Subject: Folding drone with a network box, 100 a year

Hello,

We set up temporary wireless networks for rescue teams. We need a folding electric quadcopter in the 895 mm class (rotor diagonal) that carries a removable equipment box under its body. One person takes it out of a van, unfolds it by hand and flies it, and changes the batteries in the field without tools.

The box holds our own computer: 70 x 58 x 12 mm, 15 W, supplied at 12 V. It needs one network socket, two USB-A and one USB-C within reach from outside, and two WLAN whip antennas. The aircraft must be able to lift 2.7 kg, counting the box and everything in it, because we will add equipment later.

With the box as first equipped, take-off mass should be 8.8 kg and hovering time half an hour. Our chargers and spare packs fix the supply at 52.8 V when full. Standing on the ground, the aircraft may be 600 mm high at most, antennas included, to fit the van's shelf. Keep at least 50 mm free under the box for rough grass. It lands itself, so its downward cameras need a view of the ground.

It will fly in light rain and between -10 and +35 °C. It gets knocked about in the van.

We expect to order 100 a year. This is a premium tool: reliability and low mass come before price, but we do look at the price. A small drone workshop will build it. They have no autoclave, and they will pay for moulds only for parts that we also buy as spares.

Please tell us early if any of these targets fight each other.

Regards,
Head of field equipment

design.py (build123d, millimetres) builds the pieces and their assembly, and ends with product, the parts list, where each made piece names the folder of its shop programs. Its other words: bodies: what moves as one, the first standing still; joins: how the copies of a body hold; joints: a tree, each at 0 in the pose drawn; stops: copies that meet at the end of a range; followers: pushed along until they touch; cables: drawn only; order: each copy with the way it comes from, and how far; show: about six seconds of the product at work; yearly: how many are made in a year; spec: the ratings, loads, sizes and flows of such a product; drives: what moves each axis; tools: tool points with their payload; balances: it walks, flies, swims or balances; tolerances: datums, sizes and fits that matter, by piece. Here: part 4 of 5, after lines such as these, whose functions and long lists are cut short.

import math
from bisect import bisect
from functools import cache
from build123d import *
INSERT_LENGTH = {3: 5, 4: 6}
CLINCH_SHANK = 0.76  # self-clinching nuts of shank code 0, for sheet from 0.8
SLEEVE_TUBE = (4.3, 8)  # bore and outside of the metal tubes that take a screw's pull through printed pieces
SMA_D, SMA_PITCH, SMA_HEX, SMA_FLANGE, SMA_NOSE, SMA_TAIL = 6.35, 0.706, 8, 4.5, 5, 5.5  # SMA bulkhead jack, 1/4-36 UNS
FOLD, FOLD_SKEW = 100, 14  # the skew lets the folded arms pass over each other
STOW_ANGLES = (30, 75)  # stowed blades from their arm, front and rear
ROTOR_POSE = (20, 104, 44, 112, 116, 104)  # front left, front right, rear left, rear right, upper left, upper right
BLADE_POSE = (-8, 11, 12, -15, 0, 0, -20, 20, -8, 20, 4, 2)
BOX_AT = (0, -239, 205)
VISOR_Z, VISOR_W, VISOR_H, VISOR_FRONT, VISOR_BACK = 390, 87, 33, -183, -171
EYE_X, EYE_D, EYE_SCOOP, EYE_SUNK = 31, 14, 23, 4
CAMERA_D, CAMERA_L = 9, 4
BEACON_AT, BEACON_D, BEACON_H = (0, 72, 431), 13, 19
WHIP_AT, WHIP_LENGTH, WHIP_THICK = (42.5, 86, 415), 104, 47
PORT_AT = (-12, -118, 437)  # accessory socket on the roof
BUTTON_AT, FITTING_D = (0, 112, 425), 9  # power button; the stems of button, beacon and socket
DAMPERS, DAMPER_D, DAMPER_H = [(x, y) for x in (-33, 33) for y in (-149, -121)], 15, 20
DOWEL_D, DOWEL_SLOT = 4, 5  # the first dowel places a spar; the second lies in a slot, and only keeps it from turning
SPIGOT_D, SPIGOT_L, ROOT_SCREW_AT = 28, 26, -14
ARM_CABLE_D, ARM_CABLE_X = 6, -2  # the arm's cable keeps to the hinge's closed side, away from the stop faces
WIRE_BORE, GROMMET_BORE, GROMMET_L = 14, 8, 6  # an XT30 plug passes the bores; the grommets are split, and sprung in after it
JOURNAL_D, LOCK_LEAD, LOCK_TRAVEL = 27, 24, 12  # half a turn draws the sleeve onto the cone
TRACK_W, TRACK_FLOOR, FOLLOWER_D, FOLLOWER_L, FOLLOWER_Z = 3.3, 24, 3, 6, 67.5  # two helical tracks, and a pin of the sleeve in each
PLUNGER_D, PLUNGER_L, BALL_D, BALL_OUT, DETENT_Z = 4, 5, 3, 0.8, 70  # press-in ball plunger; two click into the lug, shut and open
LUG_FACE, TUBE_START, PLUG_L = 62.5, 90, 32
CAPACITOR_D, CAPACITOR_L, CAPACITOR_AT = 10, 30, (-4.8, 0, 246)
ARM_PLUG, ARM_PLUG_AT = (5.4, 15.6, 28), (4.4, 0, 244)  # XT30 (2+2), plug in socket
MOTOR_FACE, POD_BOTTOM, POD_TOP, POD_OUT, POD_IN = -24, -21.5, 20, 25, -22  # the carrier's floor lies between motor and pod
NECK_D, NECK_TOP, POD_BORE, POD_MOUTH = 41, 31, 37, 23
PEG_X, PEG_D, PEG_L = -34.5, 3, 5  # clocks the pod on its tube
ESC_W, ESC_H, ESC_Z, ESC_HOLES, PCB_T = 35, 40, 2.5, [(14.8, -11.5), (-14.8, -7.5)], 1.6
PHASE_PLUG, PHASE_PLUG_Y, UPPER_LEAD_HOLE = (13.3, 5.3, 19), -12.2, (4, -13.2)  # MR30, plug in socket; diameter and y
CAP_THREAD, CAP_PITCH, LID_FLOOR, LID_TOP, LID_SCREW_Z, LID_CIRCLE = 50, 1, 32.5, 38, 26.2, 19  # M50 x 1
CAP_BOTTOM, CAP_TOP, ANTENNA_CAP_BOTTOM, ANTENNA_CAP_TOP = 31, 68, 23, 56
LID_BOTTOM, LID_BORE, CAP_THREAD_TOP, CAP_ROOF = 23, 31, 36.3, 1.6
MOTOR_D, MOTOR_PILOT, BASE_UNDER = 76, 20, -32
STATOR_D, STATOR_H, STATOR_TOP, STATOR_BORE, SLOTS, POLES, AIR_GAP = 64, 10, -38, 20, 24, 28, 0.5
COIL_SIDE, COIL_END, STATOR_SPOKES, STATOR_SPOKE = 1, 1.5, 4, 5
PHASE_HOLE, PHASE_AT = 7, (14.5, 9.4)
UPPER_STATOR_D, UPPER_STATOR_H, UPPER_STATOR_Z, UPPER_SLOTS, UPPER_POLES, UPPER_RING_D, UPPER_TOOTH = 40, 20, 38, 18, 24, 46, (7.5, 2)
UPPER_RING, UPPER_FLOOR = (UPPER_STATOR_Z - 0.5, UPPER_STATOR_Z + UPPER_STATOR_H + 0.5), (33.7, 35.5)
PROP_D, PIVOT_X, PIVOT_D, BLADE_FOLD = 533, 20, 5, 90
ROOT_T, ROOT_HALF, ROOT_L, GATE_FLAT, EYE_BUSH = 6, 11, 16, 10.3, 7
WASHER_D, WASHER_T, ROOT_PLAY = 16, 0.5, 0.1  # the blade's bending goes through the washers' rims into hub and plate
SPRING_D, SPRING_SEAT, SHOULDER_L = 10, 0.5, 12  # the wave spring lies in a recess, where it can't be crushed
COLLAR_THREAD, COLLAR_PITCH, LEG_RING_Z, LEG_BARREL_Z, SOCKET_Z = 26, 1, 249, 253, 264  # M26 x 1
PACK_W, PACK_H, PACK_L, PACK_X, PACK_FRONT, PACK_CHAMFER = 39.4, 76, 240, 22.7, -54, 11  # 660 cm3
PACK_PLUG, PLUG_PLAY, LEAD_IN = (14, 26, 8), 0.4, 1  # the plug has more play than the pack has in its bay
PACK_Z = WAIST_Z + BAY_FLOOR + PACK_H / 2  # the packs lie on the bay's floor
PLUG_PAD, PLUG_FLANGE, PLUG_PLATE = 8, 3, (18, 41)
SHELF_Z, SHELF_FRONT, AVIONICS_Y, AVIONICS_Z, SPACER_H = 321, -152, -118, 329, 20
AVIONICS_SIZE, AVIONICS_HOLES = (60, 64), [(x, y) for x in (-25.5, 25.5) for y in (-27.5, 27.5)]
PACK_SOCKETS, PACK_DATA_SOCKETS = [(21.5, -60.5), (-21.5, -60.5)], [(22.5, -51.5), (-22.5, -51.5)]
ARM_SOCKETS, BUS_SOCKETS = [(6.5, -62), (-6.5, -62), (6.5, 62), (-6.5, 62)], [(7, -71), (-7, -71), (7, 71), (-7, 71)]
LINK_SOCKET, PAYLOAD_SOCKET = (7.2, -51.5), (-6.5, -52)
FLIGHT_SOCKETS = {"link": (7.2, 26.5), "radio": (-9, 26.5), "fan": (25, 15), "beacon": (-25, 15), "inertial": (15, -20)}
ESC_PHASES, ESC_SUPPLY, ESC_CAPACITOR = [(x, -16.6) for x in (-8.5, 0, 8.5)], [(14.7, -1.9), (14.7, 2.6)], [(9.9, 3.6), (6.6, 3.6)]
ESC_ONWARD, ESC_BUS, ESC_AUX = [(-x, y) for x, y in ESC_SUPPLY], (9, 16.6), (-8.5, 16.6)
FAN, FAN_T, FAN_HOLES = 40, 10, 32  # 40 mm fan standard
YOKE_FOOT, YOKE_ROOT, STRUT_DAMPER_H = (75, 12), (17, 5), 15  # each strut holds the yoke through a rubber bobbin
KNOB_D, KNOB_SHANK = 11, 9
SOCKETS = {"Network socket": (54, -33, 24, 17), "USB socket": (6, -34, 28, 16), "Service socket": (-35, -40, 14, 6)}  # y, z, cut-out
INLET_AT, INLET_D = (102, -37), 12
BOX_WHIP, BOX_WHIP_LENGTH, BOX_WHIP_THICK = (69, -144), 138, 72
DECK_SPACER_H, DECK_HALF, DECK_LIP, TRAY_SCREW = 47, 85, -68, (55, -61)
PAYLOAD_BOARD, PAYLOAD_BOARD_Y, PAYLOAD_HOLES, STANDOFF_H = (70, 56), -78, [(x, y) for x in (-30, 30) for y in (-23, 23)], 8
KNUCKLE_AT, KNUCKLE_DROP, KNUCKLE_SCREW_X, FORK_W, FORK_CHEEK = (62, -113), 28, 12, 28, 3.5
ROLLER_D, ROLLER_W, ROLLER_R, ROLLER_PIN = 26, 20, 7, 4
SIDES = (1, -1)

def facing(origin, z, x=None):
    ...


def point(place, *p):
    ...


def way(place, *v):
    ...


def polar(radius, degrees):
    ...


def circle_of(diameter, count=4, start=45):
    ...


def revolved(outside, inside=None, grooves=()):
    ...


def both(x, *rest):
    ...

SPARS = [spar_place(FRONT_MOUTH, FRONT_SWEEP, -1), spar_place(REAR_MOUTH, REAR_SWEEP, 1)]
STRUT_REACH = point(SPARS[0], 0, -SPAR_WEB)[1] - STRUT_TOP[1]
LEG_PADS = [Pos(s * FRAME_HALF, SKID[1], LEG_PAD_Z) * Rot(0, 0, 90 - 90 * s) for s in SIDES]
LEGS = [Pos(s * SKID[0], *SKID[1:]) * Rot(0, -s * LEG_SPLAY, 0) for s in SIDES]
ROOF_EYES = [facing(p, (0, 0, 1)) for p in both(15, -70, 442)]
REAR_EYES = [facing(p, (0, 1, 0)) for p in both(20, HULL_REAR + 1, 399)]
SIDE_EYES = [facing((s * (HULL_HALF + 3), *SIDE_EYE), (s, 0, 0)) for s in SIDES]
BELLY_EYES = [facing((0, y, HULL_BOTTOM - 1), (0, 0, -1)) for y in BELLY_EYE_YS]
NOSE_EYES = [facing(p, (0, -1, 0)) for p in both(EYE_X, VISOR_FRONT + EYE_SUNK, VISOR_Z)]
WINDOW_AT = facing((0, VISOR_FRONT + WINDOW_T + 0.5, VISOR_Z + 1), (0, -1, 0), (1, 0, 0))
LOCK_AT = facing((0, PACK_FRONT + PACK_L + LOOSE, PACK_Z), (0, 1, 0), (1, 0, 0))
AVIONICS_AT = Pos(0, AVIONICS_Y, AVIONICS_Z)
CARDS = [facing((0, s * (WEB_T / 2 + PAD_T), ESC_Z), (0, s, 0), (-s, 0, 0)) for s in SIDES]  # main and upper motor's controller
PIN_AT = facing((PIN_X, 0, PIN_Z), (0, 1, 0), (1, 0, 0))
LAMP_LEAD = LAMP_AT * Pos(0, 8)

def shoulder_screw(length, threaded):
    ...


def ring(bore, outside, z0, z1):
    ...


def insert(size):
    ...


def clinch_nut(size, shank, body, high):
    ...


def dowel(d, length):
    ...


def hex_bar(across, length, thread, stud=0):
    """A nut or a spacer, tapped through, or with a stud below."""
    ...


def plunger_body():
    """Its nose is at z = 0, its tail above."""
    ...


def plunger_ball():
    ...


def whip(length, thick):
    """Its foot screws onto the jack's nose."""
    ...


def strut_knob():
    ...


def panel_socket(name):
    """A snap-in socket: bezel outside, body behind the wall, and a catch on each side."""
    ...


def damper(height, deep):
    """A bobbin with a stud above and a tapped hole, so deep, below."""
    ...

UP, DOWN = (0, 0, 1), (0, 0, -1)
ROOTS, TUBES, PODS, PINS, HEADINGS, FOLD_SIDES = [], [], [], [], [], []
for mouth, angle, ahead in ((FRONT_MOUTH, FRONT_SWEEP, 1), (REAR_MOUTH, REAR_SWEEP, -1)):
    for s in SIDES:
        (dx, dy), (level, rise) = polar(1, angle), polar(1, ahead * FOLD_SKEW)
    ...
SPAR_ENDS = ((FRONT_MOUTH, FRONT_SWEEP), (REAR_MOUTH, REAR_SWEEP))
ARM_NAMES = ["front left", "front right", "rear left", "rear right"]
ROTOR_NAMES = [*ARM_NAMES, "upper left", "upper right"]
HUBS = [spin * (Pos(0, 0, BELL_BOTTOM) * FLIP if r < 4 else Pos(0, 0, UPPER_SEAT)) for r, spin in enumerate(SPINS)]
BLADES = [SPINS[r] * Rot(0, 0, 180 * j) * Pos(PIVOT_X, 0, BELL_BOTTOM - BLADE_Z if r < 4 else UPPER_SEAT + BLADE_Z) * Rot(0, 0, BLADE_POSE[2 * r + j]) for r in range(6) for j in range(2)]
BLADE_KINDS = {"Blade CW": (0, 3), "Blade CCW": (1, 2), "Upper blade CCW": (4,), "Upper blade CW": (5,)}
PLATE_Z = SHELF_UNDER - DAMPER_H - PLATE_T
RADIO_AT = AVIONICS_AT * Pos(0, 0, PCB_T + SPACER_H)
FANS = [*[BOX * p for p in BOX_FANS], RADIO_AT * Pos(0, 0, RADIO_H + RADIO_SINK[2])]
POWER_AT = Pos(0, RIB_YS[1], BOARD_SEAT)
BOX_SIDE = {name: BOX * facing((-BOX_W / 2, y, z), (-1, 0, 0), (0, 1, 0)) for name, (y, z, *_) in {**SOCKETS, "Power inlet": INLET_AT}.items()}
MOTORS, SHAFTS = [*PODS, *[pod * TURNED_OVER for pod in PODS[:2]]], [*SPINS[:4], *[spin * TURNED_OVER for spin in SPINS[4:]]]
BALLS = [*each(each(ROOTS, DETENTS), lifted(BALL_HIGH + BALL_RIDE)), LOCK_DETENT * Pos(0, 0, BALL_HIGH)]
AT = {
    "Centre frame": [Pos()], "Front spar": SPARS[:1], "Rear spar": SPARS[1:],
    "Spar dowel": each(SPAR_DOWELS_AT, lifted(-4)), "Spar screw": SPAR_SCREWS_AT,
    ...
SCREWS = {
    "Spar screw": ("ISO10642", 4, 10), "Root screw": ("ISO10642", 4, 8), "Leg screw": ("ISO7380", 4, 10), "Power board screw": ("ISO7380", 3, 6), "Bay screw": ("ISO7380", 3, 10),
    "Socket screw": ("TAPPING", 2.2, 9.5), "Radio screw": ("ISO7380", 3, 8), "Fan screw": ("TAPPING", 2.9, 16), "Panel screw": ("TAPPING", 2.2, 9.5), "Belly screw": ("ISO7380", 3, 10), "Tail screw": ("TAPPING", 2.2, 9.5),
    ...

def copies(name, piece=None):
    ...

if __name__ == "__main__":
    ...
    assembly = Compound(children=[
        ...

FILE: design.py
        *copies("Box whip", whip(BOX_WHIP_LENGTH, BOX_WHIP_THICK)),  # Box whip
        *copies("Damper", damper(DAMPER_H, 7)),  # Damper
        *copies("Strut damper", damper(STRUT_DAMPER_H, 5)),  # Strut damper
        *copies("Strut sleeve", ring(*SLEEVE_TUBE, -STRUT_REACH, 0)),  # Strut sleeve
        *copies("Mount sleeve", ring(*SLEEVE_TUBE, 0, PLATE_Z - BOX_AT[2])),  # Mount sleeve
        *copies("Plunger", plunger_body()),  # Plunger
        *copies("Plunger ball", plunger_ball()),  # Plunger ball
        *copies("Strut knob", strut_knob()),  # Strut knob
        *copies("Network socket", panel_socket("Network socket")),  # Network socket
        *copies("USB socket", panel_socket("USB socket")),  # USB socket
        *copies("Service socket", panel_socket("Service socket")),  # Service socket
        *copies("Power inlet", revolved([(INLET_D, -10), (INLET_D, 0), (INLET_D + 2, 0), (INLET_D + 2, 3), (INLET_D, 4), (INLET_D, 12), (6, 22)])),  # Power inlet
        *copies("Inlet nut", hex_bar(15, 3, INLET_D)),  # Inlet nut
        *copies("Spar grommet", ring(GROMMET_BORE, WIRE_BORE, 0, GROMMET_L)),  # Spar grommet
        *copies("Lug grommet", ring(GROMMET_BORE, WIRE_BORE, 0, GROMMET_L)),  # Lug grommet
        *copies("Lead grommet", ring(5.4, PHASE_HOLE, BASE_UNDER, POD_BOTTOM)),  # Lead grommet
        *copies("Spar dowel", dowel(DOWEL_D, 10)),  # Spar dowel
        *copies("Sleeve pin", dowel(FOLLOWER_D, FOLLOWER_L)),  # Sleeve pin
        *copies("Pod peg", dowel(PEG_D, PEG_L)),  # Pod peg
        *copies("Leg pin", dowel(3, 25)),  # Leg pin

        *copies("Roller pin", dowel(ROLLER_PIN, FORK_W)),  # Roller pin
        *copies("Blade bush", ring(PIVOT_D, EYE_BUSH, -ROOT_T / 2, ROOT_T / 2)),  # Blade bush
        *copies("Blade washer", ring(5.3, WASHER_D, 0, WASHER_T)),  # Blade washer
        *copies("Blade spring", ring(5.3, SPRING_D, 0, SPRING_SEAT + ROOT_PLAY)),  # Blade spring
        *copies("Lock spring", ring(5.3, SPRING_D, 0, 0.5)),  # Lock spring
        *copies("Blade screw", shoulder_screw(SHOULDER_L, 4)),  # Blade screw
        *copies("Lock screw", shoulder_screw(8, 5.5)),  # Lock screw
        *copies("Shelf insert", insert(3)),  # Shelf insert
        *copies("Yoke insert", insert(3)),  # Yoke insert
        *copies("Lock insert", insert(4)),  # Lock insert
        *copies("Eye insert", insert(4)),  # Eye insert
        *copies("Mount nut", clinch_nut(4, 5.4, 7.9, 2)),  # Mount nut
        *copies("Tray nut", clinch_nut(3, 4.2, 6.3, 1.5)),  # Tray nut
        *copies("Standoff", ring(3, 4.2, 0, STANDOFF_H)),  # Standoff
        *copies("Jack nut", hex_bar(SMA_HEX, 1.7, SMA_D)),  # Jack nut
        *copies("Board spacer", hex_bar(5.5, SPACER_H, 3, 6)),  # Board spacer
        *copies("Deck spacer", hex_bar(5.5, DECK_SPACER_H, 3)),  # Deck spacer
        *copies("Spar screw"),  # Spar screw
        *copies("Root screw"),  # Root screw
        *copies("Leg screw"),  # Leg screw
        *copies("Power board screw"),  # Power board screw
        *copies("Top plate screw"),  # Top plate screw
        *copies("Bay screw"),  # Bay screw
        *copies("Socket screw"),  # Socket screw
        *copies("Radio screw"),  # Radio screw
        *copies("Fan screw"),  # Fan screw
        *copies("Panel screw"),  # Panel screw
        *copies("Belly screw"),  # Belly screw
        *copies("Tail screw"),  # Tail screw
        *copies("Clamp screw"),  # Clamp screw
        *copies("Controller screw"),  # Controller screw
        *copies("Lid screw"),  # Lid screw
        *copies("Top screw"),  # Top screw
        *copies("Motor screw"),  # Motor screw
        *copies("Hub screw"),  # Hub screw
        *copies("Damper screw"),  # Damper screw
        *copies("Mount screw"),  # Mount screw
        *copies("Yoke screw"),  # Yoke screw
        *copies("Strut screw"),  # Strut screw
        *copies("Deck screw"),  # Deck screw
        *copies("Case screw"),  # Case screw
        *copies("Sink screw"),  # Sink screw
        *copies("Payload board screw"),  # Payload board screw
        *copies("Fan frame screw"),  # Fan frame screw
        *copies("Tray screw"),  # Tray screw
        *copies("Fork screw"),  # Fork screw
    ])


# ================================================================ product
def of(name, k=0, sets=1):
    """The copies of a piece; with sets, the k-th of so many equal shares."""
    share = len(AT[name]) // sets
    return [f"{name}-{k * share + n + 1}" for n in range(share)]


def one(name, k=0):
    return f"{name}-{k + 1}"


def share(names, k, sets):
    return [copy for name in names for copy in of(name, k, sets)]


def place_of(copy):
    name, _, number = copy.rpartition("-")
    return AT[name][int(number) - 1]


def put(names, local=UP, travel=30):
    """Steps for these copies; each comes from that way in its own frame, and those from one way go in together."""
    ways = {}
    for copy in [names] if isinstance(names, str) else names:
        ways.setdefault(tuple(way(place_of(copy), *local)), []).append(copy)
    return [{"put": some, "from": list(direction), "travel": travel} for direction, some in ways.items()]


def group(name, first, steps, direction, travel):
    return [{"group": name, "steps": [{"put": [first]}, *steps]}, {"put": ["@" + name], "from": list(direction), "travel": travel}]


def thread(male, d, pitch, z0, z1, x=0, y=0):
    return {"male": male, "d": d, "pitch": pitch, "from": [x, y, z0], "to": [x, y, z1]}


def made(name, material, finish, **more):
    return {name: {"folder": name.lower().replace(" ", "_"), "material": material, "finish": finish, **more}}


def unit(name, what, finish, grams, **more):
    return {name: {"bought": what, "finish": finish, "grams": grams, **more}}


ALU, HARD_ALU, SHEET_ALU, PROFILE_ALU, CAST_ALU = "aluminium 6061-T6", "aluminium 7075-T6", "aluminium 5052-H32", "aluminium 6063-T6", "aluminium A356"
BLADE_NYLON = "PA6-GF30"
ANODISED, BLACK_ZINC = "#24282b anodised", "#24282b zinc"
GREY, SLATE, DARK, BLACK, CARBON = "#565c5e paint", "#33393d paint", "#24282b paint", "black plastic", "#33302b plastic"
TOP_TAPS = [thread(False, 3, 0.5, LID_FLOOR, LID_FLOOR + 7, x, y) for x, y in circle_of(LID_CIRCLE)]
MAIN_MOTOR = "frameless outrunner motor 6410, 24 slots and 28 magnets, 110 rpm/V, 52 V 16 A"
WAVE_SPRING = "wave spring washer 5.3 x 10, free height 1.2, 25 N at 0.5"
UPPER_MOTOR, FAN_UNIT = "frameless outrunner motor 4020, 18 slots and 24 magnets, 90 rpm/V, 52 V 8 A", "fan with brushless motor, 40 x 10, 12 V 1 W"
GROMMET = "split rubber grommet for a 14 mm hole"
PLUNGER = "press-in spring ball plunger 4 x 5, stainless, 10 to 14 N"
SMA_FOOT = [thread(False, SMA_D, SMA_PITCH, SMA_FLANGE, SMA_FLANGE + SMA_NOSE + 0.5)]
SMA_NOSE_THREAD = thread(True, SMA_D, SMA_PITCH, SMA_FLANGE, SMA_FLANGE + SMA_NOSE)
PIECES = {
    **made("Centre frame", ALU, ANODISED), **made("Top plate", SHEET_ALU, "aluminium"), **made("Front spar", ALU, GREY), **made("Rear spar", ALU, GREY),
    **made("Upper shell", "PA12", GREY), **made("Nose cover", "PA12", GREY), **made("Belly shell", "PA12", GREY), **made("Left panel", "PA12", GREY), **made("Right panel", "PA12", GREY),
    **made("Window", "acrylic", "#15191a plastic"), **made("Battery bay", "PA12", BLACK), **made("Battery lock", ALU, ANODISED),
    **made("Power board", "FR4", "green"), **made("Flight board", "FR4", "green"), **made("Payload board", "FR4", "green"), **made("Speed controller", "FR4", "green"),
    **made("Radio heat sink", PROFILE_ALU, "aluminium"), **made("Box heat sink", PROFILE_ALU, "aluminium"),
    **made("Arm root", HARD_ALU, GREY), **made("Arm lug", HARD_ALU, GREY), **made("Lock sleeve", "PBT-GF30", "#1f2630 plastic"),
    **made("Sleeve stop", ALU, ANODISED), **made("Hinge pin", "stainless steel 420", "blackened steel"), **made("Hinge bush", "acetal (POM)", BLACK),
    **made("Pod", CAST_ALU, SLATE), **made("Pod clamp", CAST_ALU, SLATE), **made("Pod lid", ALU, ANODISED, threads=[thread(True, CAP_THREAD, CAP_PITCH, NECK_TOP, CAP_THREAD_TOP)]),
    **made("Carrier", ALU, "#33393d anodised"), **made("Lead grip", "rubber EPDM", "black rubber"), **made("Upper base", ALU, ANODISED), **made("Motor cap", ALU, "#33393d anodised"),
    **made("Antenna cap", "acetal (POM)", "#33393d plastic", threads=[thread(False, CAP_THREAD, CAP_PITCH, CAP_BOTTOM, CAP_THREAD_TOP)]),
    **made("Motor base", ALU, ANODISED), **made("Motor bell", ALU, ANODISED), **made("Motor shaft", "stainless steel 420", "stainless steel"),
    **made("Hub", ALU, ANODISED), **made("Hub plate", ALU, ANODISED), **{k: v for kind in BLADE_KINDS for k, v in made(kind, BLADE_NYLON, "#45474a plastic").items()},
    **made("Leg socket", CAST_ALU, SLATE), **made("Leg barrel", ALU, ANODISED, threads=[thread(True, COLLAR_THREAD, COLLAR_PITCH, LEG_BARREL_Z, SOCKET_Z)]), **made("Leg ring", ALU, ANODISED),
    **made("Leg collar", ALU, ANODISED, threads=[thread(False, COLLAR_THREAD, COLLAR_PITCH, LEG_RING_Z + 2.5, SOCKET_Z - 0.5)]), **made("Tee", "PA12", DARK), **made("Foot", "rubber EPDM", "black rubber"),
    **made("Damper plate", ALU, "aluminium"), **made("Mount ring", "PA12", DARK), **made("Dome", "PA12", SLATE), **made("Yoke", "PA12", DARK), **made("Strut", ALU, ANODISED),
    **made("Case", SHEET_ALU, "#22241f paint"), **made("Corner post", PROFILE_ALU, "#22241f paint"), **made("Grille boss", ALU, ANODISED), **made("Rain hood", "PA12", "#22241f paint"), **made("Deck", SHEET_ALU, "aluminium"),
    **made("Tray", "PA12", "#4a4b46 paint"), **made("Fan frame", "PA12", BLACK), **made("Fork", "PA12", DARK), **made("Roller", "acetal (POM)", BLACK),
    **{name: {"bought": f"{standard} {'M' * (standard != 'TAPPING')}{d}x{length}", "finish": BLACK_ZINC} for name, (standard, d, length) in SCREWS.items()},
    **{name: {"bought": f"INSERT M{size}x{INSERT_LENGTH[size]}"} for size, names in ((3, ("Shelf", "Yoke")), (4, ("Lock", "Eye"))) for name in [n + " insert" for n in names]},
    **{name: {"bought": what} for name, what in {
        "Spar dowel": "ISO2338 4x10", "Leg pin": "ISO2338 3x25", "Roller pin": "ISO2338 4x28", "Pin clip": "DIN6799 4", "Shaft clip": "DIN6799 7", "Sleeve pin": "ISO2338 3x6", "Pod peg": "ISO2338 3x5",
        "Bearing outer ring": "BEARING 688", "Bearing inner ring": "BEARING 688"}.items()},
    **unit("Mount nut", "self-clinching nut M4, shank code 0, zinc-plated steel", "zinc steel", 0.65, threads=[thread(False, 4, 0.7, 2, -CLINCH_SHANK)]),
    **unit("Tray nut", "self-clinching nut M3, shank code 0, zinc-plated steel", "zinc steel", 0.33, threads=[thread(False, 3, 0.5, 1.5, -CLINCH_SHANK)]),
    **unit("Standoff", "self-clinching standoff M3 x 8 for thin sheet, zinc-plated steel", "zinc steel", 0.43, threads=[thread(False, 3, 0.5, STANDOFF_H, 0)]),
    **unit("Blade screw", "shoulder screw 5 x 12, M4, hardened stainless", "stainless steel", 3, threads=[thread(True, 4, 0.7, -SHOULDER_L, -SHOULDER_L - 4)]),
    **unit("Blade bush", "plain bush 5 x 7 x 6, bronze", "bronze", 0.9), **unit("Blade washer", "shim washer 5.3 x 16 x 0.5, stainless", "stainless steel", 0.7),
    **unit("Plunger", PLUNGER, "stainless steel", 0.3), **unit("Plunger ball", PLUNGER, "stainless steel", 0.1),
    **unit("Strut sleeve", "spacer tube 8 x 4.3, cut to length", "aluminium", 1.7), **unit("Mount sleeve", "spacer tube 8 x 4.3 x 55", "aluminium", 5.3),
    **unit("Lock screw", "shoulder screw 5 x 8, M4, stainless", "stainless steel", 3, threads=[thread(True, 4, 0.7, -8, -13.5)]),
    **unit("Blade spring", WAVE_SPRING, "stainless steel", 0.2), **unit("Lock spring", WAVE_SPRING, "stainless steel", 0.2),
    **unit("Spar grommet", GROMMET, "black rubber", 0.7), **unit("Lug grommet", GROMMET, "black rubber", 0.7),
    **unit("Lead grommet", "rubber sleeve grommet for a 7 mm hole", "black rubber", 0.2),
    **unit("Shaft shim", "shim washer 8 x 10.4 x 0.5, stainless", "stainless steel", 0.13),
    **unit("Board spacer", "hexagon spacer M3 x 20, male and female", "aluminium", 1.5, threads=[thread(True, 3, 0.5, 0, -6), thread(False, 3, 0.5, SPACER_H, SPACER_H / 2)]),
    **unit("Deck spacer", "hexagon spacer M3 x 47, female", "aluminium", 3, threads=[thread(False, 3, 0.5, 0, DECK_SPACER_H)]),
    **unit("Arm tube", "carbon fibre tube 25 x 23, cut and drilled", CARBON, 23), **unit("Leg tube", "carbon fibre tube 22 x 20, cut and notched", CARBON, 28),
    **unit("Skid tube", "carbon fibre tube 18 x 16", CARBON, 29),
    **unit("Stator", MAIN_MOTOR, "copper", 145), **unit("Magnet ring", MAIN_MOTOR, "steel", 58),
    **unit("Upper stator", UPPER_MOTOR, "copper", 112), **unit("Upper magnet ring", UPPER_MOTOR, "steel", 48),
    **unit("Arm plug", "keyed plug and socket XT30 (2+2), 60 V 30 A and CAN", BLACK, 4), **unit("Phase plug", "keyed plug and socket MR30, three poles, 60 V 15 A", BLACK, 3),
    **unit("Satellite antenna", "GNSS helix antenna with receiver, 12 V 0.5 W", "white plastic", 20, threads=TOP_TAPS), **unit("Arm lamp", "LED lamp module 12 V 1 W", "#3d4548 plastic", 3),
    **unit("Battery", "lithium battery pack 12S 274 Wh, 52.8 V 50 A (80 A for 10 s), with protection, reverse blocking, thermistor and CAN gauge", "#3a3f42 plastic", 1350),
    **unit("Battery socket", "battery blade socket 60 V 80 A, with signal contacts", BLACK, 12), **unit("Inertial module", "damped inertial sensor module 3.3 V 0.2 W", BLACK, 15),
    **unit("Radio module", "vision and radio link module 12 V 8 W", "aluminium", 45), **unit("Fan case", FAN_UNIT, BLACK, 10), **unit("Fan wheel", FAN_UNIT, BLACK, 4),
    **unit("Pilot camera", "camera and infrared ranger module 5 V 1 W", BLACK, 9), **unit("Stereo camera", "camera module 14 mm, 5 V 0.4 W", BLACK, 4),
    **unit("Vision camera", "camera module 9 mm, 5 V 0.2 W", BLACK, 1), **unit("Beacon", "LED beacon 12 V 2 W", SLATE, 4), **unit("Accessory port", "sealed accessory socket with plug, 24 V 4 A and Ethernet", DARK, 5),
    **unit("Power button", "sealed push button, momentary, 60 V 0.1 A", DARK, 4), **unit("Cable clip", "self-adhesive cable clip for 3.5 mm", BLACK, 0.2),
    **unit("Capacitor", "electrolytic capacitor 270 uF 80 V, 10 x 30", BLACK, 4), **unit("Thermal pad", "die-cut insulating thermal pad, glass cloth, 0.5 mm, 3 W/mK", "grey plastic", 0.4),
    **unit("Link whip", "half-wave whip antenna 104 mm, SMA", BLACK, 7, threads=SMA_FOOT), **unit("Box whip", "half-wave WLAN whip antenna 138 mm, SMA", BLACK, 10, threads=SMA_FOOT),
    **unit("Link jack", "SMA panel jack with plain shank, on a 50 ohm coaxial lead", "nickel", 3, threads=[SMA_NOSE_THREAD]),
    **unit("Box jack", "SMA bulkhead jack on a 50 ohm coaxial lead", "nickel", 3, threads=[SMA_NOSE_THREAD, thread(True, SMA_D, SMA_PITCH, 0, -SMA_TAIL)]),
    **unit("Jack nut", "SMA panel nut 1/4-36", "nickel", 0.4, threads=[thread(False, SMA_D, SMA_PITCH, 0, 1.7)]),
    **unit("Computer", "single-board computer 70 x 58 in a heat spreader frame, with Ethernet, USB and WLAN, 12 V 15 W", "aluminium", 60),
    **unit("Strut damper", "rubber bobbin mount 15 x 15, M4, stud cut to 4.3", "black rubber", 6, threads=[thread(True, 4, 0.7, 0, 4.3), thread(False, 4, 0.7, -STRUT_DAMPER_H, 5 - STRUT_DAMPER_H)]),
    **unit("Damper", "rubber bobbin mount 15 x 20, M4, stud cut to 4.3", "black rubber", 7, threads=[thread(True, 4, 0.7, 0, 4.3), thread(False, 4, 0.7, -DAMPER_H, 7 - DAMPER_H)]),
    **unit("Strut knob", "ball knob 11 mm with M4 stud, stainless", "stainless steel", 7, threads=[thread(True, 4, 0.7, 0, -KNOB_SHANK)]),
    **unit("Network socket", "snap-in RJ45 panel socket", "steel", 9), **unit("USB socket", "snap-in double USB-A panel socket", "steel", 8), **unit("Service socket", "snap-in USB-C panel socket", BLACK, 3),
    **unit("Power inlet", "M12 panel socket with plug, 24 V 4 A and Ethernet", BLACK, 16, threads=[thread(True, INLET_D, 1, 0, -10)]),
    **unit("Inlet nut", "lock nut M12 x 1", "brass", 2, threads=[thread(False, INLET_D, 1, 0, 3)]),
}

BLADE_COPIES = {2 * r + j: one(kind, 2 * n + j) for kind, rotors in BLADE_KINDS.items() for n, r in enumerate(rotors) for j in range(2)}
ON_ARM = ["Arm lug", "Lug grommet", "Lead grommet", "Hinge bush", "Arm tube", "Sleeve stop", "Lead grip", "Capacitor", "Arm plug", "Carrier", "Pod", "Pod peg", "Pod clamp", "Clamp screw", "Arm lamp", "Lid screw", "Motor base", "Motor screw", "Stator"]
ON_TOP = (["Upper base", "Upper stator", "Phase plug"], ["Pod lid", "Top screw", "Satellite antenna", "Antenna cap"])  # front, rear
ON_CARD = ["Speed controller", "Thermal pad", "Controller screw"]
ON_SHAFT = ["Motor shaft", "Bearing inner ring", "Shaft shim", "Shaft clip"]
ON_HUB = ["Hub", "Hub plate", "Hub screw", "Blade washer", "Blade spring", "Blade screw"]
FAN_NAMES = ["left box fan", "right box fan", "avionics fan"]
UNLOCK = 360 * LOCK_TRAVEL / LOCK_LEAD
BODIES, JOINTS, STOPS, DRIVES, JOINS, BALL_FOLLOWERS = {"fuselage": ["Centre frame-1"]}, [], [], [], [], []


def rotors_of(k):
    """A front pod has two, a rear pod one."""
    return (k, k + 4)[:2 - k // 2]


def motor_of(r):
    """Its base, stator, bell and magnet ring."""
    return [one(name, r % 4) for name in (("Motor base", "Stator", "Motor bell", "Magnet ring") if r < 4 else ("Upper base", "Upper stator", "Motor cap", "Upper magnet ring"))]


def joint(name, kind, on, members, place, **more):
    BODIES[name] = members
    JOINTS.append({"name": name, "type": kind, "on": on, "moves": name, "at": point(place, 0, 0, 0), "axis": way(place, *UP), **more})


def stowed(r):
    """A propeller's blades laid together, turned from the line in along the arm away from the body, by 30 deg in front and 75 at the rear."""
    k = r % 4
    turn = (90 + STOW_ANGLES[k // 2] * FOLD_SIDES[k] - ROTOR_POSE[r] + HEADINGS[k] + 180) % 360 - 180
    return {f"{ROTOR_NAMES[r]} rotor": round(turn), **{f"{ROTOR_NAMES[r]} blade {j + 1}": s * BLADE_FOLD - BLADE_POSE[2 * r + j] for j, s in enumerate(SIDES)}}


def join(kind, *pairs):
    JOINS.extend([a, b, kind] for firsts, seconds in pairs for a, b in zip(firsts, seconds * len(firsts) if len(seconds) == 1 else seconds))


def ready_to_fold(k):
    return {**{name: value for r in range(k % 2, 6, 2) for name, value in stowed(r).items()}, f"{ARM_NAMES[k]} sleeve": UNLOCK}


def detent(n, name, on, track):
    joint(name, "slide", on, [one("Plunger ball", n)], BALLS[n], range=[0, BALL_OUT])
    BALL_FOLLOWERS.append({"joint": name, "between": [one("Plunger ball", n), track], "toward": -1})


# The sleeve locks its arm open; folded, the arm stays by the drag of its bushes.
for k, arm in enumerate(ARM_NAMES):
    members = [*share(ON_ARM, k, 4), *share(ON_TOP[k // 2], k % 2, 2), *[copy for r in rotors_of(k) for copy in share([*ON_CARD, "Bearing outer ring"], r, 6)]]
    joint(f"{arm} arm", "hinge", "fuselage", members, ROOTS[k] * PIN_AT, range=[0, FOLD], after=ready_to_fold(k), holds_by=[one("Hinge bush", 2 * k), one("Hinge pin", k)])
    plungers = [one("Plunger", 2 * k + j) for j in range(2)]
    joint(f"{arm} sleeve", "screw", f"{arm} arm", [one("Lock sleeve", k), *of("Sleeve pin", k, 4), *plungers], ROOTS[k] * Pos(0, 0, FOLLOWER_Z), pitch=LOCK_LEAD, range=[0, UNLOCK],
          holds_by=[one("Plunger ball", 2 * k), one("Arm lug", k)])
    for j in range(2):
        detent(2 * k + j, f"{arm} ball {j + 1}", f"{arm} sleeve", one("Arm lug", k))
    STOPS += [{"joint": f"{arm} arm", "at": at, "between": [one("Arm lug", k), one("Arm root", k)]} for at in (0, FOLD)]
    STOPS += [{"joint": f"{arm} sleeve", "at": at, "between": [one("Lock sleeve", k), one(stop, k)]} for at, stop in ((0, "Arm root"), (UNLOCK, "Sleeve stop"))]
    join("press", (of("Hinge bush", k, 4) + of("Lug grommet", k, 4), [one("Arm lug", k)]), ([one("Spar grommet", k)], [one(("Front spar", "Rear spar")[k // 2])]),
         ([one("Lead grommet", k)], [one("Motor base", k)]), (of("Sleeve pin", k, 4) + plungers, [one("Lock sleeve", k)]))
# Drives: a propeller takes 0.03 N m a newton. A front corner lifts 39 N at its two motors' ratings; it hovers on 25 N, and on 32 N with the whole payload.
# At peak, the air gap's shear is 20 kPa in a main motor and 16 kPa in an upper one.
for r, rotor in enumerate(ROTOR_NAMES):
    base, winding, bell, magnets = motor_of(r)
    joint(f"{rotor} rotor", "hinge", f"{ARM_NAMES[r % 4]} arm", [bell, magnets, *share(ON_SHAFT + ON_HUB, r, 6)], PODS[r % 4] * Pos(0, 0, STATOR_TOP if r < 4 else UPPER_STATOR_Z))
    rating = {"rated": 0.85, "peak": 1.3, "speed": 4400 * 6} if r < 4 else {"rated": 0.55, "peak": 0.82, "speed": 3500 * 6}
    DRIVES.append({"joint": f"{rotor} rotor", "by": [winding, magnets], **rating})
    join("press", (of("Bearing outer ring", r, 6), [base]), (of("Bearing inner ring", r, 6), [one("Motor shaft", r)]), ([one("Motor shaft", r)], [bell]))
    join("glue", ([winding, magnets], [base, bell]))
    for j in range(2):
        n, name = 2 * r + j, f"{rotor} blade {j + 1}"
        ends = [s * BLADE_FOLD - BLADE_POSE[n] for s in (-1, 1)]
        joint(name, "hinge", f"{rotor} rotor", [BLADE_COPIES[n], one("Blade bush", n)], BLADES[n], range=ends, holds_by=[one("Blade washer", 4 * r + j), BLADE_COPIES[n]])
        STOPS += [{"joint": name, "at": at, "between": [BLADE_COPIES[n], one("Hub", r)]} for at in ends]
        join("press", ([one("Blade bush", n)], [BLADE_COPIES[n]]))
for n, fan in enumerate(FAN_NAMES):
    joint(fan, "hinge", "fuselage", [one("Fan wheel", n)], FANS[n] * Pos(0, 0, FAN_T / 2))
    DRIVES.append({"joint": fan, "by": [one("Fan case", n), one("Fan wheel", n)], "rated": 0.001, "peak": 0.002, "speed": 7000 * 6})
joint("battery lock", "hinge", "fuselage", ["Battery lock-1"], LOCK_AT, range=[0, 90], holds_by=[of("Plunger ball")[-1], "Battery lock-1"])
detent(len(BALLS) - 1, "battery lock ball", "fuselage", "Battery lock-1")
STOPS += [{"joint": "battery lock", "at": at, "between": ["Battery lock-1", "Battery bay-1"]} for at in (0, 90)]
for n, side in enumerate(("left", "right")):
    joint(f"{side} battery", "slide", "fuselage", [one("Battery", n)], facing(AT["Battery"][n].position, (0, 1, 0)), range=[0, PACK_L], comes_out=True, after={"battery lock": 90})
    STOPS.append({"joint": f"{side} battery", "at": 0, "between": [one("Battery", n), "Battery bay-1"]})
    joint(f"{side} knuckle", "hinge", "fuselage", [one("Roller", n)], AT["Roller"][n])
    join("press", (of("Foot", n, 2), [one("Skid tube", n)]))

# Under press: inserts are set hot, nuts and standoffs clinched, grommets sprung in, and dowels have retaining compound too
join("press", (of("Spar dowel"), of("Centre frame")), (of("Leg pin"), of("Leg barrel")), (of("Pod peg"), of("Pod")), (of("Hinge pin"), of("Arm root")), (of("Lead grip"), of("Arm tube")),
     (of("Capacitor"), of("Lead grip")), (of("Arm plug"), of("Lead grip")), (of("Shelf insert") + of("Lock insert") + of("Plunger")[-1:], of("Battery bay")), (of("Eye insert") + of("Yoke insert"), of("Yoke")),
     (of("Mount nut"), of("Case")), (of("Tray nut") + of("Standoff"), of("Deck")))
join("clamp", (of("Pod"), of("Arm tube")), (of("Pod clamp"), of("Arm tube")))
join("glue", (of("Arm tube"), of("Arm lug")), (of("Sleeve stop"), of("Arm tube")), (of("Arm lamp"), of("Pod")), (of("Phase plug"), of("Upper base")),
     (of("Leg barrel"), of("Leg socket")), (of("Leg ring"), of("Leg tube")), (of("Leg tube"), of("Tee")), (of("Skid tube"), of("Tee")), (of("Mount sleeve"), ["Mount ring-2"]), (of("Mount sleeve"), of("Yoke")),
     (of("Window") + of("Stereo camera") + of("Pilot camera") + of("Strut sleeve"), of("Nose cover")), (of("Grille boss") + of("Rain hood"), of("Case")),
     (of("Vision camera")[:6] + of("Beacon") + of("Accessory port") + of("Power button") + of("Cable clip") + of("Link jack"), of("Upper shell")),
     (of("Vision camera")[6:], of("Belly shell")), (of("Roller pin"), of("Fork")), (of("Radio heat sink"), of("Radio module")), (of("Inertial module"), of("Flight board")))
join("snap", (of("Pin clip"), of("Hinge pin")), (of("Shaft clip"), of("Motor shaft")), ([one(name) for name in SOCKETS], of("Case")))
# Screws in metal have medium threadlocker, the caps one that is safe on plastics. Boards are conformally coated, and cable holes in the lids and the box sockets' bezels sealed with silicone
join("weld", (of("Corner post"), of("Case")))  # TIG, dressed flush


def fan_steps(n):
    return [{"put": [one("Fan case", n), one("Fan wheel", n)], "from": way(FANS[n], *UP), "travel": 20}, *put(of("Fan screw", n, 3))]


def plunger_steps(n, local=UP):
    return [{"put": [one("Plunger", n), one("Plunger ball", n)], "from": way(BALLS[n], *local), "travel": 10}]


def arm_steps(k):
    """The root is plugged into the spar, and the tube pinned to it. The finished cable is fed in from the tube's end, and plugged into the power board."""
    tube = [*put(of("Hinge bush", k, 4), travel=12), *put(one("Lug grommet", k), travel=70), *put(one("Lock sleeve", k), travel=80), *put(of("Sleeve pin", k, 4), travel=10),
            *plunger_steps(2 * k), *plunger_steps(2 * k + 1), *put(one("Arm tube", k), travel=45), *put(one("Sleeve stop", k), travel=210)]
    return [*put(one("Spar grommet", k), travel=80), *put(one("Arm root", k), travel=40), *put(one("Root screw", k), travel=15), *group(f"{ARM_NAMES[k]} tube", one("Arm lug", k), tube, way(ROOTS[k], *UP), 70),
            *put(one("Hinge pin", k), travel=35), *put(one("Pin clip", k), (-1, 0, 0), 20)]


def motor_steps(r):
    """Onto its base. The shaft is pressed through the front bearing while the rear seat is empty: a tube through that seat backs the inner ring."""
    _, winding, bell, magnets = motor_of(r)
    back, front, mine = way(MOTORS[r], *UP), way(MOTORS[r], *DOWN), lambda name: of(name, r, 6)
    rear_bearing, front_bearing = ({"put": list(rings), "from": direction, "travel": 15} for *rings, direction in zip(mine("Bearing outer ring"), mine("Bearing inner ring"), (back, front)))
    rotor = group(f"{ROTOR_NAMES[r]} bell", bell, [*put(mine("Motor shaft"), travel=45), {"put": [magnets], "from": back, "travel": 25}], front, 45)
    clip = {"put": mine("Shaft clip"), "path": [way(MOTORS[r], -7, 0, 0), way(MOTORS[r], 0, 0, 15)]}
    return [front_bearing, {"put": [winding], "from": front, "travel": 30}, *rotor, rear_bearing, *put(mine("Shaft shim"), travel=15), clip]


def pod_steps(k):
    """Motor, carrier and controllers are soldered together on the bench. The finished pod is plugged to the arm's cable, plug and capacitor go into the grip, and it is clamped on."""
    up, down, mine, name = way(PODS[k], *UP), way(PODS[k], *DOWN), lambda piece: of(piece, k, 4), ARM_NAMES[k]
    cards = [step for r in rotors_of(k) for piece in ("Thermal pad", "Speed controller", "Controller screw") for step in put(of(piece, r, 6), travel=12)]
    drive = group(f"{name} drive", one("Motor base", k), [*put(mine("Lead grommet"), travel=12), *motor_steps(k), *group(f"{name} carrier", one("Carrier", k), cards, up, 10)], down, 55)
    if k < 2:
        lid = group(f"{name} lid", one("Upper base", k), [*motor_steps(k + 4), *put(one("Phase plug", k), travel=15)], up, 25)
    else:
        lid = group(f"{name} lid", one("Pod lid", k - 2), [*put(one("Satellite antenna", k - 2), travel=15), *put(of("Top screw", k - 2, 2), travel=20)], up, 15)
    pod = [*put(mine("Pod peg"), travel=30), *put(mine("Arm lamp"), travel=10), *drive, *put(mine("Motor screw"), travel=70), *lid, *put(mine("Lid screw"), travel=15)]
    grip = group(f"{name} grip", one("Lead grip", k), [*put(mine("Capacitor")), *put(mine("Arm plug"))], way(TUBES[k], *UP), 50)
    onto_tube = [{"group": f"{name} pod", "steps": [{"put": mine("Pod")}, *pod]}, {"put": [f"@{name} pod"], "path": [way(TUBES[k], -3, 0, 0), way(TUBES[k], 0, 0, 45)]}]
    cap = put(one("Antenna cap", k - 2), travel=50) if k >= 2 else []
    return [*grip, *onto_tube, {"put": mine("Pod clamp"), "path": [way(TUBES[k], 8, 0, 0), way(TUBES[k], 0, 0, -20), way(TUBES[k], 20, 0, 0)]}, *put(mine("Clamp screw"), travel=20), *cap]


def propeller_steps(r):
    away, mine = way(HUBS[r], *UP), lambda name: of(name, r, 6)
    blades = [step for n in (2 * r, 2 * r + 1) for step in group(f"blade {n + 1}", BLADE_COPIES[n], put(one("Blade bush", n), travel=10), away, 15)]
    stack = [*put(mine("Blade spring"), travel=10), *put(mine("Blade washer")[:2], travel=10), *blades, *put(mine("Blade washer")[2:], travel=10), *put(mine("Hub plate"), travel=10), *put(mine("Blade screw"), travel=20)]
    return [*group(f"{ROTOR_NAMES[r]} propeller", one("Hub", r), stack, away, 15), *put(mine("Hub screw"), travel=25)]


def leg_steps(n):
    down = way(LEGS[n], *DOWN)
    barrel = group(f"leg barrel {n + 1}", one("Leg barrel", n), put(one("Leg pin", n)), down, 40)
    skid = group(f"skid {n + 1}", one("Tee", n), [*put(one("Skid tube", n), DOWN, 240), *put(of("Foot", n, 2))], down, 40)
    leg = [*put(one("Leg ring", n), travel=50), *put(one("Leg collar", n), DOWN, 260), *skid]
    return [*group(f"leg socket {n + 1}", one("Leg socket", n), barrel, way(LEG_PADS[n], 1, 0, 0), 30), *put(of("Leg screw", n, 2), travel=60), *group(f"leg {n + 1}", one("Leg tube", n), leg, down, 50)]


BAY_STEPS = [*put(of("Shelf insert"), travel=10), *put(of("Lock insert"), travel=10), *plunger_steps(len(BALLS) - 1, DOWN), *put(of("Battery socket"), travel=25), *put(of("Socket screw"), travel=12)]
DECK_STEPS = [*put(of("Tray nut"), travel=8), *put(of("Standoff"), DOWN, 12), *put(of("Deck spacer")), *put(of("Deck screw")), *put(of("Computer")), *put(of("Box heat sink")), *put(of("Sink screw")),
              *put(of("Payload board")), *put(of("Payload board screw")), *put(of("Fan frame")), *put(of("Fan frame screw")), *fan_steps(0), *fan_steps(1)]
TRAY_STEPS = [*[step for n in range(2) for step in group(f"knuckle {n + 1}", one("Fork", n), [{"put": [one("Roller", n)], "from": list(DOWN), "travel": 30}, *put(one("Roller pin", n), travel=35)], DOWN, 15)], *put(of("Fork screw"))]
BOX_STEPS = [*put(of("Corner post"), (1, 1, 0), 15), *put(of("Mount nut"), travel=10), *put(of("Grille boss"), travel=10), *put(of("Rain hood"), travel=25),
             *put(of("Box jack")), *put(of("Jack nut"), travel=10), *put(of("Box whip")), *put(of("Dome")), *put("Mount ring-1"),
             *group("yoke", "Yoke-1", [*put(of("Eye insert"), travel=10), *put(of("Yoke insert"), travel=10), *put(of("Strut damper"), DOWN, 10)], UP, 50),
             *put(of("Yoke screw"), travel=70), *put("Mount ring-2", DOWN), *put(of("Mount sleeve"), travel=60),
             *put([one(name) for name in BOX_SIDE]), *put(of("Inlet nut"), travel=20),
             *group("deck", "Deck-1", DECK_STEPS, DOWN, 70), *put(of("Case screw")), *group("tray", "Tray-1", TRAY_STEPS, DOWN, 30), *put(of("Tray screw"), travel=15)]
ORDER = [
    {"put": ["Centre frame-1"]}, *put(of("Spar dowel"), travel=10), *put(of("Front spar")), *put(of("Rear spar")), *put(of("Spar screw"), travel=20),
    *put(of("Power board"), travel=40), *put(of("Power board screw"), travel=40), *[step for k in range(4) for step in arm_steps(k)],
    *put(of("Top plate")), *put(of("Top plate screw"), travel=15),  # the leads to the bay, the flight board and the accessory port are plugged in now, through its hatch
    *group("bay", "Battery bay-1", BAY_STEPS, UP, 30), *put(of("Bay screw"), travel=90),
    *put(of("Flight board")), *put(of("Inertial module")), *put(of("Board spacer")), *put(of("Radio module")), *put(of("Radio screw")), *put(of("Radio heat sink")), *fan_steps(2),
    *group("upper shell", "Upper shell-1", [*put(of("Link jack"), travel=20), *put(of("Vision camera")[:6], travel=10), *put(of("Beacon")), *put(of("Accessory port")), *put(of("Power button")),
                                           *put(of("Cable clip"), (-1, 0, 0), 10), *put(of("Link whip"))], UP, 140),
    *put(of("Left panel"), (1, 0, 0), 10), *put(of("Right panel"), (-1, 0, 0), 10), *put(of("Panel screw"), travel=12),
    *group("belly", "Belly shell-1", put(of("Vision camera")[6:], travel=10), DOWN, 50), *put(of("Belly screw"), travel=15), *put(of("Tail screw"), travel=12),
    *group("nose", "Nose cover-1", [*put(of("Pilot camera"), DOWN, 25), *put(of("Window"), travel=10), *put(of("Stereo camera"), travel=20), *put(of("Strut sleeve"), travel=25)], (0, -1, 0), 40),
    *[step for k in range(4) for step in pod_steps(k)], *[step for n in range(2) for step in leg_steps(n)],
    *put(of("Damper"), DOWN, 20), *put(of("Damper plate"), DOWN, 20), *put(of("Damper screw"), travel=15),
    *group("box", "Case-1", BOX_STEPS, DOWN, 30), *put(of("Mount screw"), travel=75), *put(of("Strut"), (0, -1, 0), 20), *put(of("Strut screw"), travel=40), *put(of("Strut knob"), travel=20),
    *[step for r in range(6) for step in propeller_steps(r)],
    *put(of("Battery"), (0, 1, 0), PACK_L + 10), *put(of("Battery lock"), travel=15), *put(of("Lock spring"), travel=10), *put(of("Lock screw"), travel=20),
]


# ================================================================ cables
def cable(d, finish, *runs):
    """Each run is (body, frame, corners); the corners are rounded to four diameters, or as far as their sides allow."""
    corners = [(body, Vector(point(frame, *p))) for body, frame, points in runs for p in points]
    sides = [b - a for (_, a), (_, b) in zip(corners, corners[1:])]
    wants = [0, *(4 * d * math.tan(math.radians(a.get_angle(b)) / 2) for a, b in zip(sides, sides[1:])), 0]
    room = [min(1, 0.96 * side.length / (a + b)) if a + b else 1 for side, a, b in zip(sides, wants, wants[1:])]
    stops = [(*corners[0], sides[0])]
    for k, (body, corner) in enumerate(corners[1:-1]):
        back = wants[k + 1] * min(room[k:k + 2])
        stops += [(body, corner + side.normalized() * s * back, side) for s, side in ((-1, sides[k]), (1, sides[k + 1]))] if back > 0.5 else [(body, corner, sides[k + 1])]
    stops.append((*corners[-1], sides[-1]))
    return {"d": d, "finish": finish, "through": [[body, [round(v, 2) for v in at], [round(v, 3) for v in side.normalized()]] for body, at, side in stops]}


def inside(*points, frame=Pos()):
    return "fuselage", frame, points


def on_board(frame, spot, high, across=0):
    return point(frame, spot[0] + across, spot[1], PCB_T + high)


def above(p, z):
    return p[0], p[1], z


RED, WIRE = "red rubber", "black rubber"
XT_HIGH, XT30_PITCH, XT60_PITCH, GH_HIGH, SH_HIGH, XH_HIGH, VH_HIGH = 10, 5, 7.2, 3.6, 1.5, 7, 10  # the sockets' mouths over their boards
RADIO_TOP = RADIO_AT.position.Z + 2


def arm_cables(k):
    """One jacketed cable, whose cores part at the power board. It lies coiled in the tube: folding draws 17 mm out, and the coil draws it back."""
    arm, spar_at, s = f"{ARM_NAMES[k]} arm", SPARS[k // 2], SIDES[k % 2] * SIDES[k // 2]
    slope, (x, y, _) = math.tan(math.radians(SPAR_ENDS[k // 2][1])), on_board(POWER_AT, ARM_SOCKETS[k], 0)
    fork = (x, y + math.copysign(21, y), 302 if k < 2 else 298)
    coil = [(*polar(8, 90 * n), 104 + 15 * n) for n in range(8)]
    cables = [cable(ARM_CABLE_D, WIRE, inside(fork), inside((s * 6.5, 16, 0), (s * 6.5, -6.5 * slope, 0), frame=spar_at), inside((0, 0, -SPIGOT_L), (ARM_CABLE_X, 0, -4), frame=ROOTS[k]),
                    (arm, ROOTS[k], [(ARM_CABLE_X, 0, LUG_FACE - 6), (ARM_CABLE_X, 0, LUG_FACE + 22)]), (arm, TUBES[k], [*coil, (ARM_PLUG_AT[0], 0, 226), ARM_PLUG_AT]))]
    for d, finish, socket in ((2.6, RED, on_board(POWER_AT, ARM_SOCKETS[k], XT_HIGH, math.copysign(XT30_PITCH / 2, x))), (2.6, WIRE, on_board(POWER_AT, ARM_SOCKETS[k], XT_HIGH, -math.copysign(XT30_PITCH / 2, x))),
                              (1.6, WIRE, on_board(POWER_AT, BUS_SOCKETS[k], GH_HIGH))):
        cables.append(cable(d, finish, inside(socket, above(socket, 304 if d > 2 else fork[2] - 2), fork)))
    return cables

def pod_cables(k):
    """The supply comes in between the two controllers; each wire has a hole of its own."""
    arm, (card, other) = f"{ARM_NAMES[k]} arm", CARDS
    in_pod, in_tube = lambda *points: (arm, PODS[k], points), lambda *points: (arm, TUBES[k], points)
    behind, mouth = lambda board_at, spot: point(board_at, *spot, 0), lambda board_at, spot: on_board(board_at, (spot[0], ESC_H / 2), SH_HIGH)
    plug_x, plug_z, loop = ARM_PLUG_AT[0], ARM_PLUG_AT[2] + ARM_PLUG[2], NECK_TOP - 1.5
    cables = []
    for finish, supply, across, smoothing, side in zip((RED, WIRE), ESC_SUPPLY, (0, 5), ESC_CAPACITOR, SIDES):
        end, (x, _, z) = behind(card, supply), behind(card, smoothing)
        cables.append(cable(2.6, finish, in_tube((plug_x, across, plug_z)), in_pod((-23, -1.5, end[2]), (end[0] - 2, -1.5, end[2]), end)))
        cables.append(cable(1.2, finish, in_tube((CAPACITOR_AT[0], side * 2.5, CAPACITOR_AT[2] + CAPACITOR_L)), in_pod((-23, side, -5), (-19.5, side - 1, -1.5), (x - 2, -1.5, -1), (x, -1.5, z), behind(card, smoothing))))
    bus, aux = mouth(card, ESC_BUS), mouth(card, ESC_AUX)
    cables.append(cable(1.4, WIRE, in_tube((plug_x, -5, plug_z)), in_pod((-22, 1, 5), (-13, 0, 11), (bus[0], -1.5, loop), above(bus, loop), bus)))
    for n, spot in enumerate(ESC_PHASES[::-1]):
        start, (dx, dy) = on_board(card, spot, 0), polar(1.6, 80 + 120 * n)
        down = (PHASE_AT[0] + dx, PHASE_AT[1] + dy)
        cables.append(cable(1.4, "copper", in_pod(start, (start[0], start[1] + 4.2, start[2] + 1.5 * (1 - n)), above(down, start[2] + 1.5 * (1 - n)), above(down, STATOR_TOP))))
    cables.append(cable(1.2, WIRE, in_pod(aux, above(aux, loop), (13, -1, loop), (13, 0, LAMP_LEAD.position.Z + 2), point(LAMP_LEAD, 0, 0, 0))))
    if k >= 2:
        return [*cables, cable(1.4, WIRE, in_pod(aux, above(aux, loop - 2), (0, 0, loop - 2), (0, 0, LID_FLOOR)))]
    cables += [cable(1.6, finish, in_pod(behind(card, onward), behind(other, supply))) for finish, onward, supply in zip((RED, WIRE), ESC_ONWARD, ESC_SUPPLY)]
    cables.append(cable(1, WIRE, in_pod(aux, above(aux, loop), above(mouth(other, ESC_BUS), loop), mouth(other, ESC_BUS))))
    for n, spot in enumerate(ESC_PHASES):  # slack enough to plug them in with the lid lifted
        (x, y, z), pole = on_board(other, spot, 0), (3.5 * (n - 1), PHASE_PLUG_Y, UPPER_FLOOR[0] - PHASE_PLUG[2])
        cables.append(cable(1.2, "copper", in_pod((x, y, z), (x, y - 4, z), (x / 2 + 7, -13, -7), (x / 2 - 7, -13.5, 2), above(pole, 8), pole)))
        lead = (1.1 * (n - 1), UPPER_LEAD_HOLE[1] - 0.8)
        cables.append(cable(1, "copper", in_pod(above(lead, UPPER_FLOOR[0]), above(lead, UPPER_STATOR_Z - COIL_END))))
    return cables


def fuselage_cables():
    cables, flight = [], {name: on_board(AVIONICS_AT, spot, GH_HIGH) for name, spot in FLIGHT_SOCKETS.items()}
    for (x,), spot, data in zip(both(PACK_X), PACK_SOCKETS, PACK_DATA_SOCKETS):
        gauge, signal = on_board(POWER_AT, data, GH_HIGH), (x, PACK_FRONT - PLUG_PAD - PLUG_FLANGE - 1.2, PACK_Z - PACK_PLUG[1] / 2 + PLUG_PLAY)
        cables.append(cable(1.4, WIRE, inside(signal, above(signal, 322), above(gauge, 304), gauge)))
        for s, finish in zip(SIDES, (RED, WIRE)):
            foot = on_board(POWER_AT, spot, XT_HIGH, s * XT60_PITCH / 2)
            cables.append(cable(4, finish, inside((x + s * XT60_PITCH / 2, foot[1], signal[2]), foot)))
        stem, socket = above(BUTTON_AT, BUTTON_AT[2] - 12), (x, PACK_FRONT - PLUG_PAD - 8, PACK_Z + PACK_PLUG[1] / 2 - PLUG_PLAY)
        cables.append(cable(1.4, WIRE, inside(stem, above(stem, 402), above(socket, 402), socket)))
    link, payload, imu = on_board(POWER_AT, LINK_SOCKET, GH_HIGH), on_board(POWER_AT, PAYLOAD_SOCKET, VH_HIGH), flight["inertial"]
    port = above(PORT_AT, PORT_AT[2] - 7)
    cables += [cable(3, WIRE, inside(link, above(link, 346), above(flight["link"], 346), flight["link"])),
               cable(3.5, WIRE, inside(payload, above(payload, 414), (8, 30, 414), (-22, 30, 414), (-22, -70, 414), above(PORT_AT, 414), port)),  # its loop lets the shell be lifted
               cable(3, WIRE, inside(flight["radio"], above(flight["radio"], RADIO_TOP - 2))),
               cable(1, WIRE, inside(imu, above(imu, 338), (9, imu[1], 338)))]
    beside = AVIONICS_SIZE[0] / 2 + 2  # between the boards and the shelf's posts
    for name, s, rest in (("fan", 1, [(beside, -103, 380), (FAN / 2, -103, 380)]), ("beacon", -1, [(-beside, -103, 400), above(BEACON_AT, 408), above(BEACON_AT, BEACON_AT[2] - 7)])):
        cables.append(cable(1.2, WIRE, inside(flight[name], above(flight[name], 341), (s * beside, flight[name][1], 341), *rest)))
    to_radio = lambda d, *points: cable(d, WIRE, inside(*points, above(points[-1], RADIO_TOP)))
    cables += [to_radio(1.6, point(WINDOW_AT, 0, 0, -13), (0, -146, VISOR_Z + 1)), to_radio(2, port, above(port, 418), (-27, -128, 400))]
    for n, s in enumerate(SIDES):
        roof, rear, side, belly = (point(eyes[n], 0, 0, -CAMERA_L) for eyes in (ROOF_EYES, REAR_EYES, SIDE_EYES, BELLY_EYES))
        stud = (s * WHIP_AT[0], WHIP_AT[1], WHIP_AT[2] - SMA_TAIL)
        cables += [to_radio(1.2, point(NOSE_EYES[n], 0, 0, -12), (s * EYE_X, -155, VISOR_Z), (s * 27, -134, VISOR_Z)),
                   to_radio(1.2, roof, above(roof, 400), (roof[0], -90, 380)),
                   to_radio(1.2, rear, (rear[0], -89, rear[2])),
                   to_radio(0.7, side, (s * 43.6, *side[1:]), (s * 43.6, -122, side[2]), (s * 27, -122, side[2])),
                   to_radio(1, belly, above(belly, 279), (s * 10, -55, 279), (s * 33.7, -68, 279), (s * 33.7, -68, 298), (s * 29, -76, 306), (s * 29, -76, 366), (s * 27, -98, 366)),
                   to_radio(1.8, stud, above(stud, 396), (s * 28, 70, 396), (s * 26, -111, 396))]
    return cables
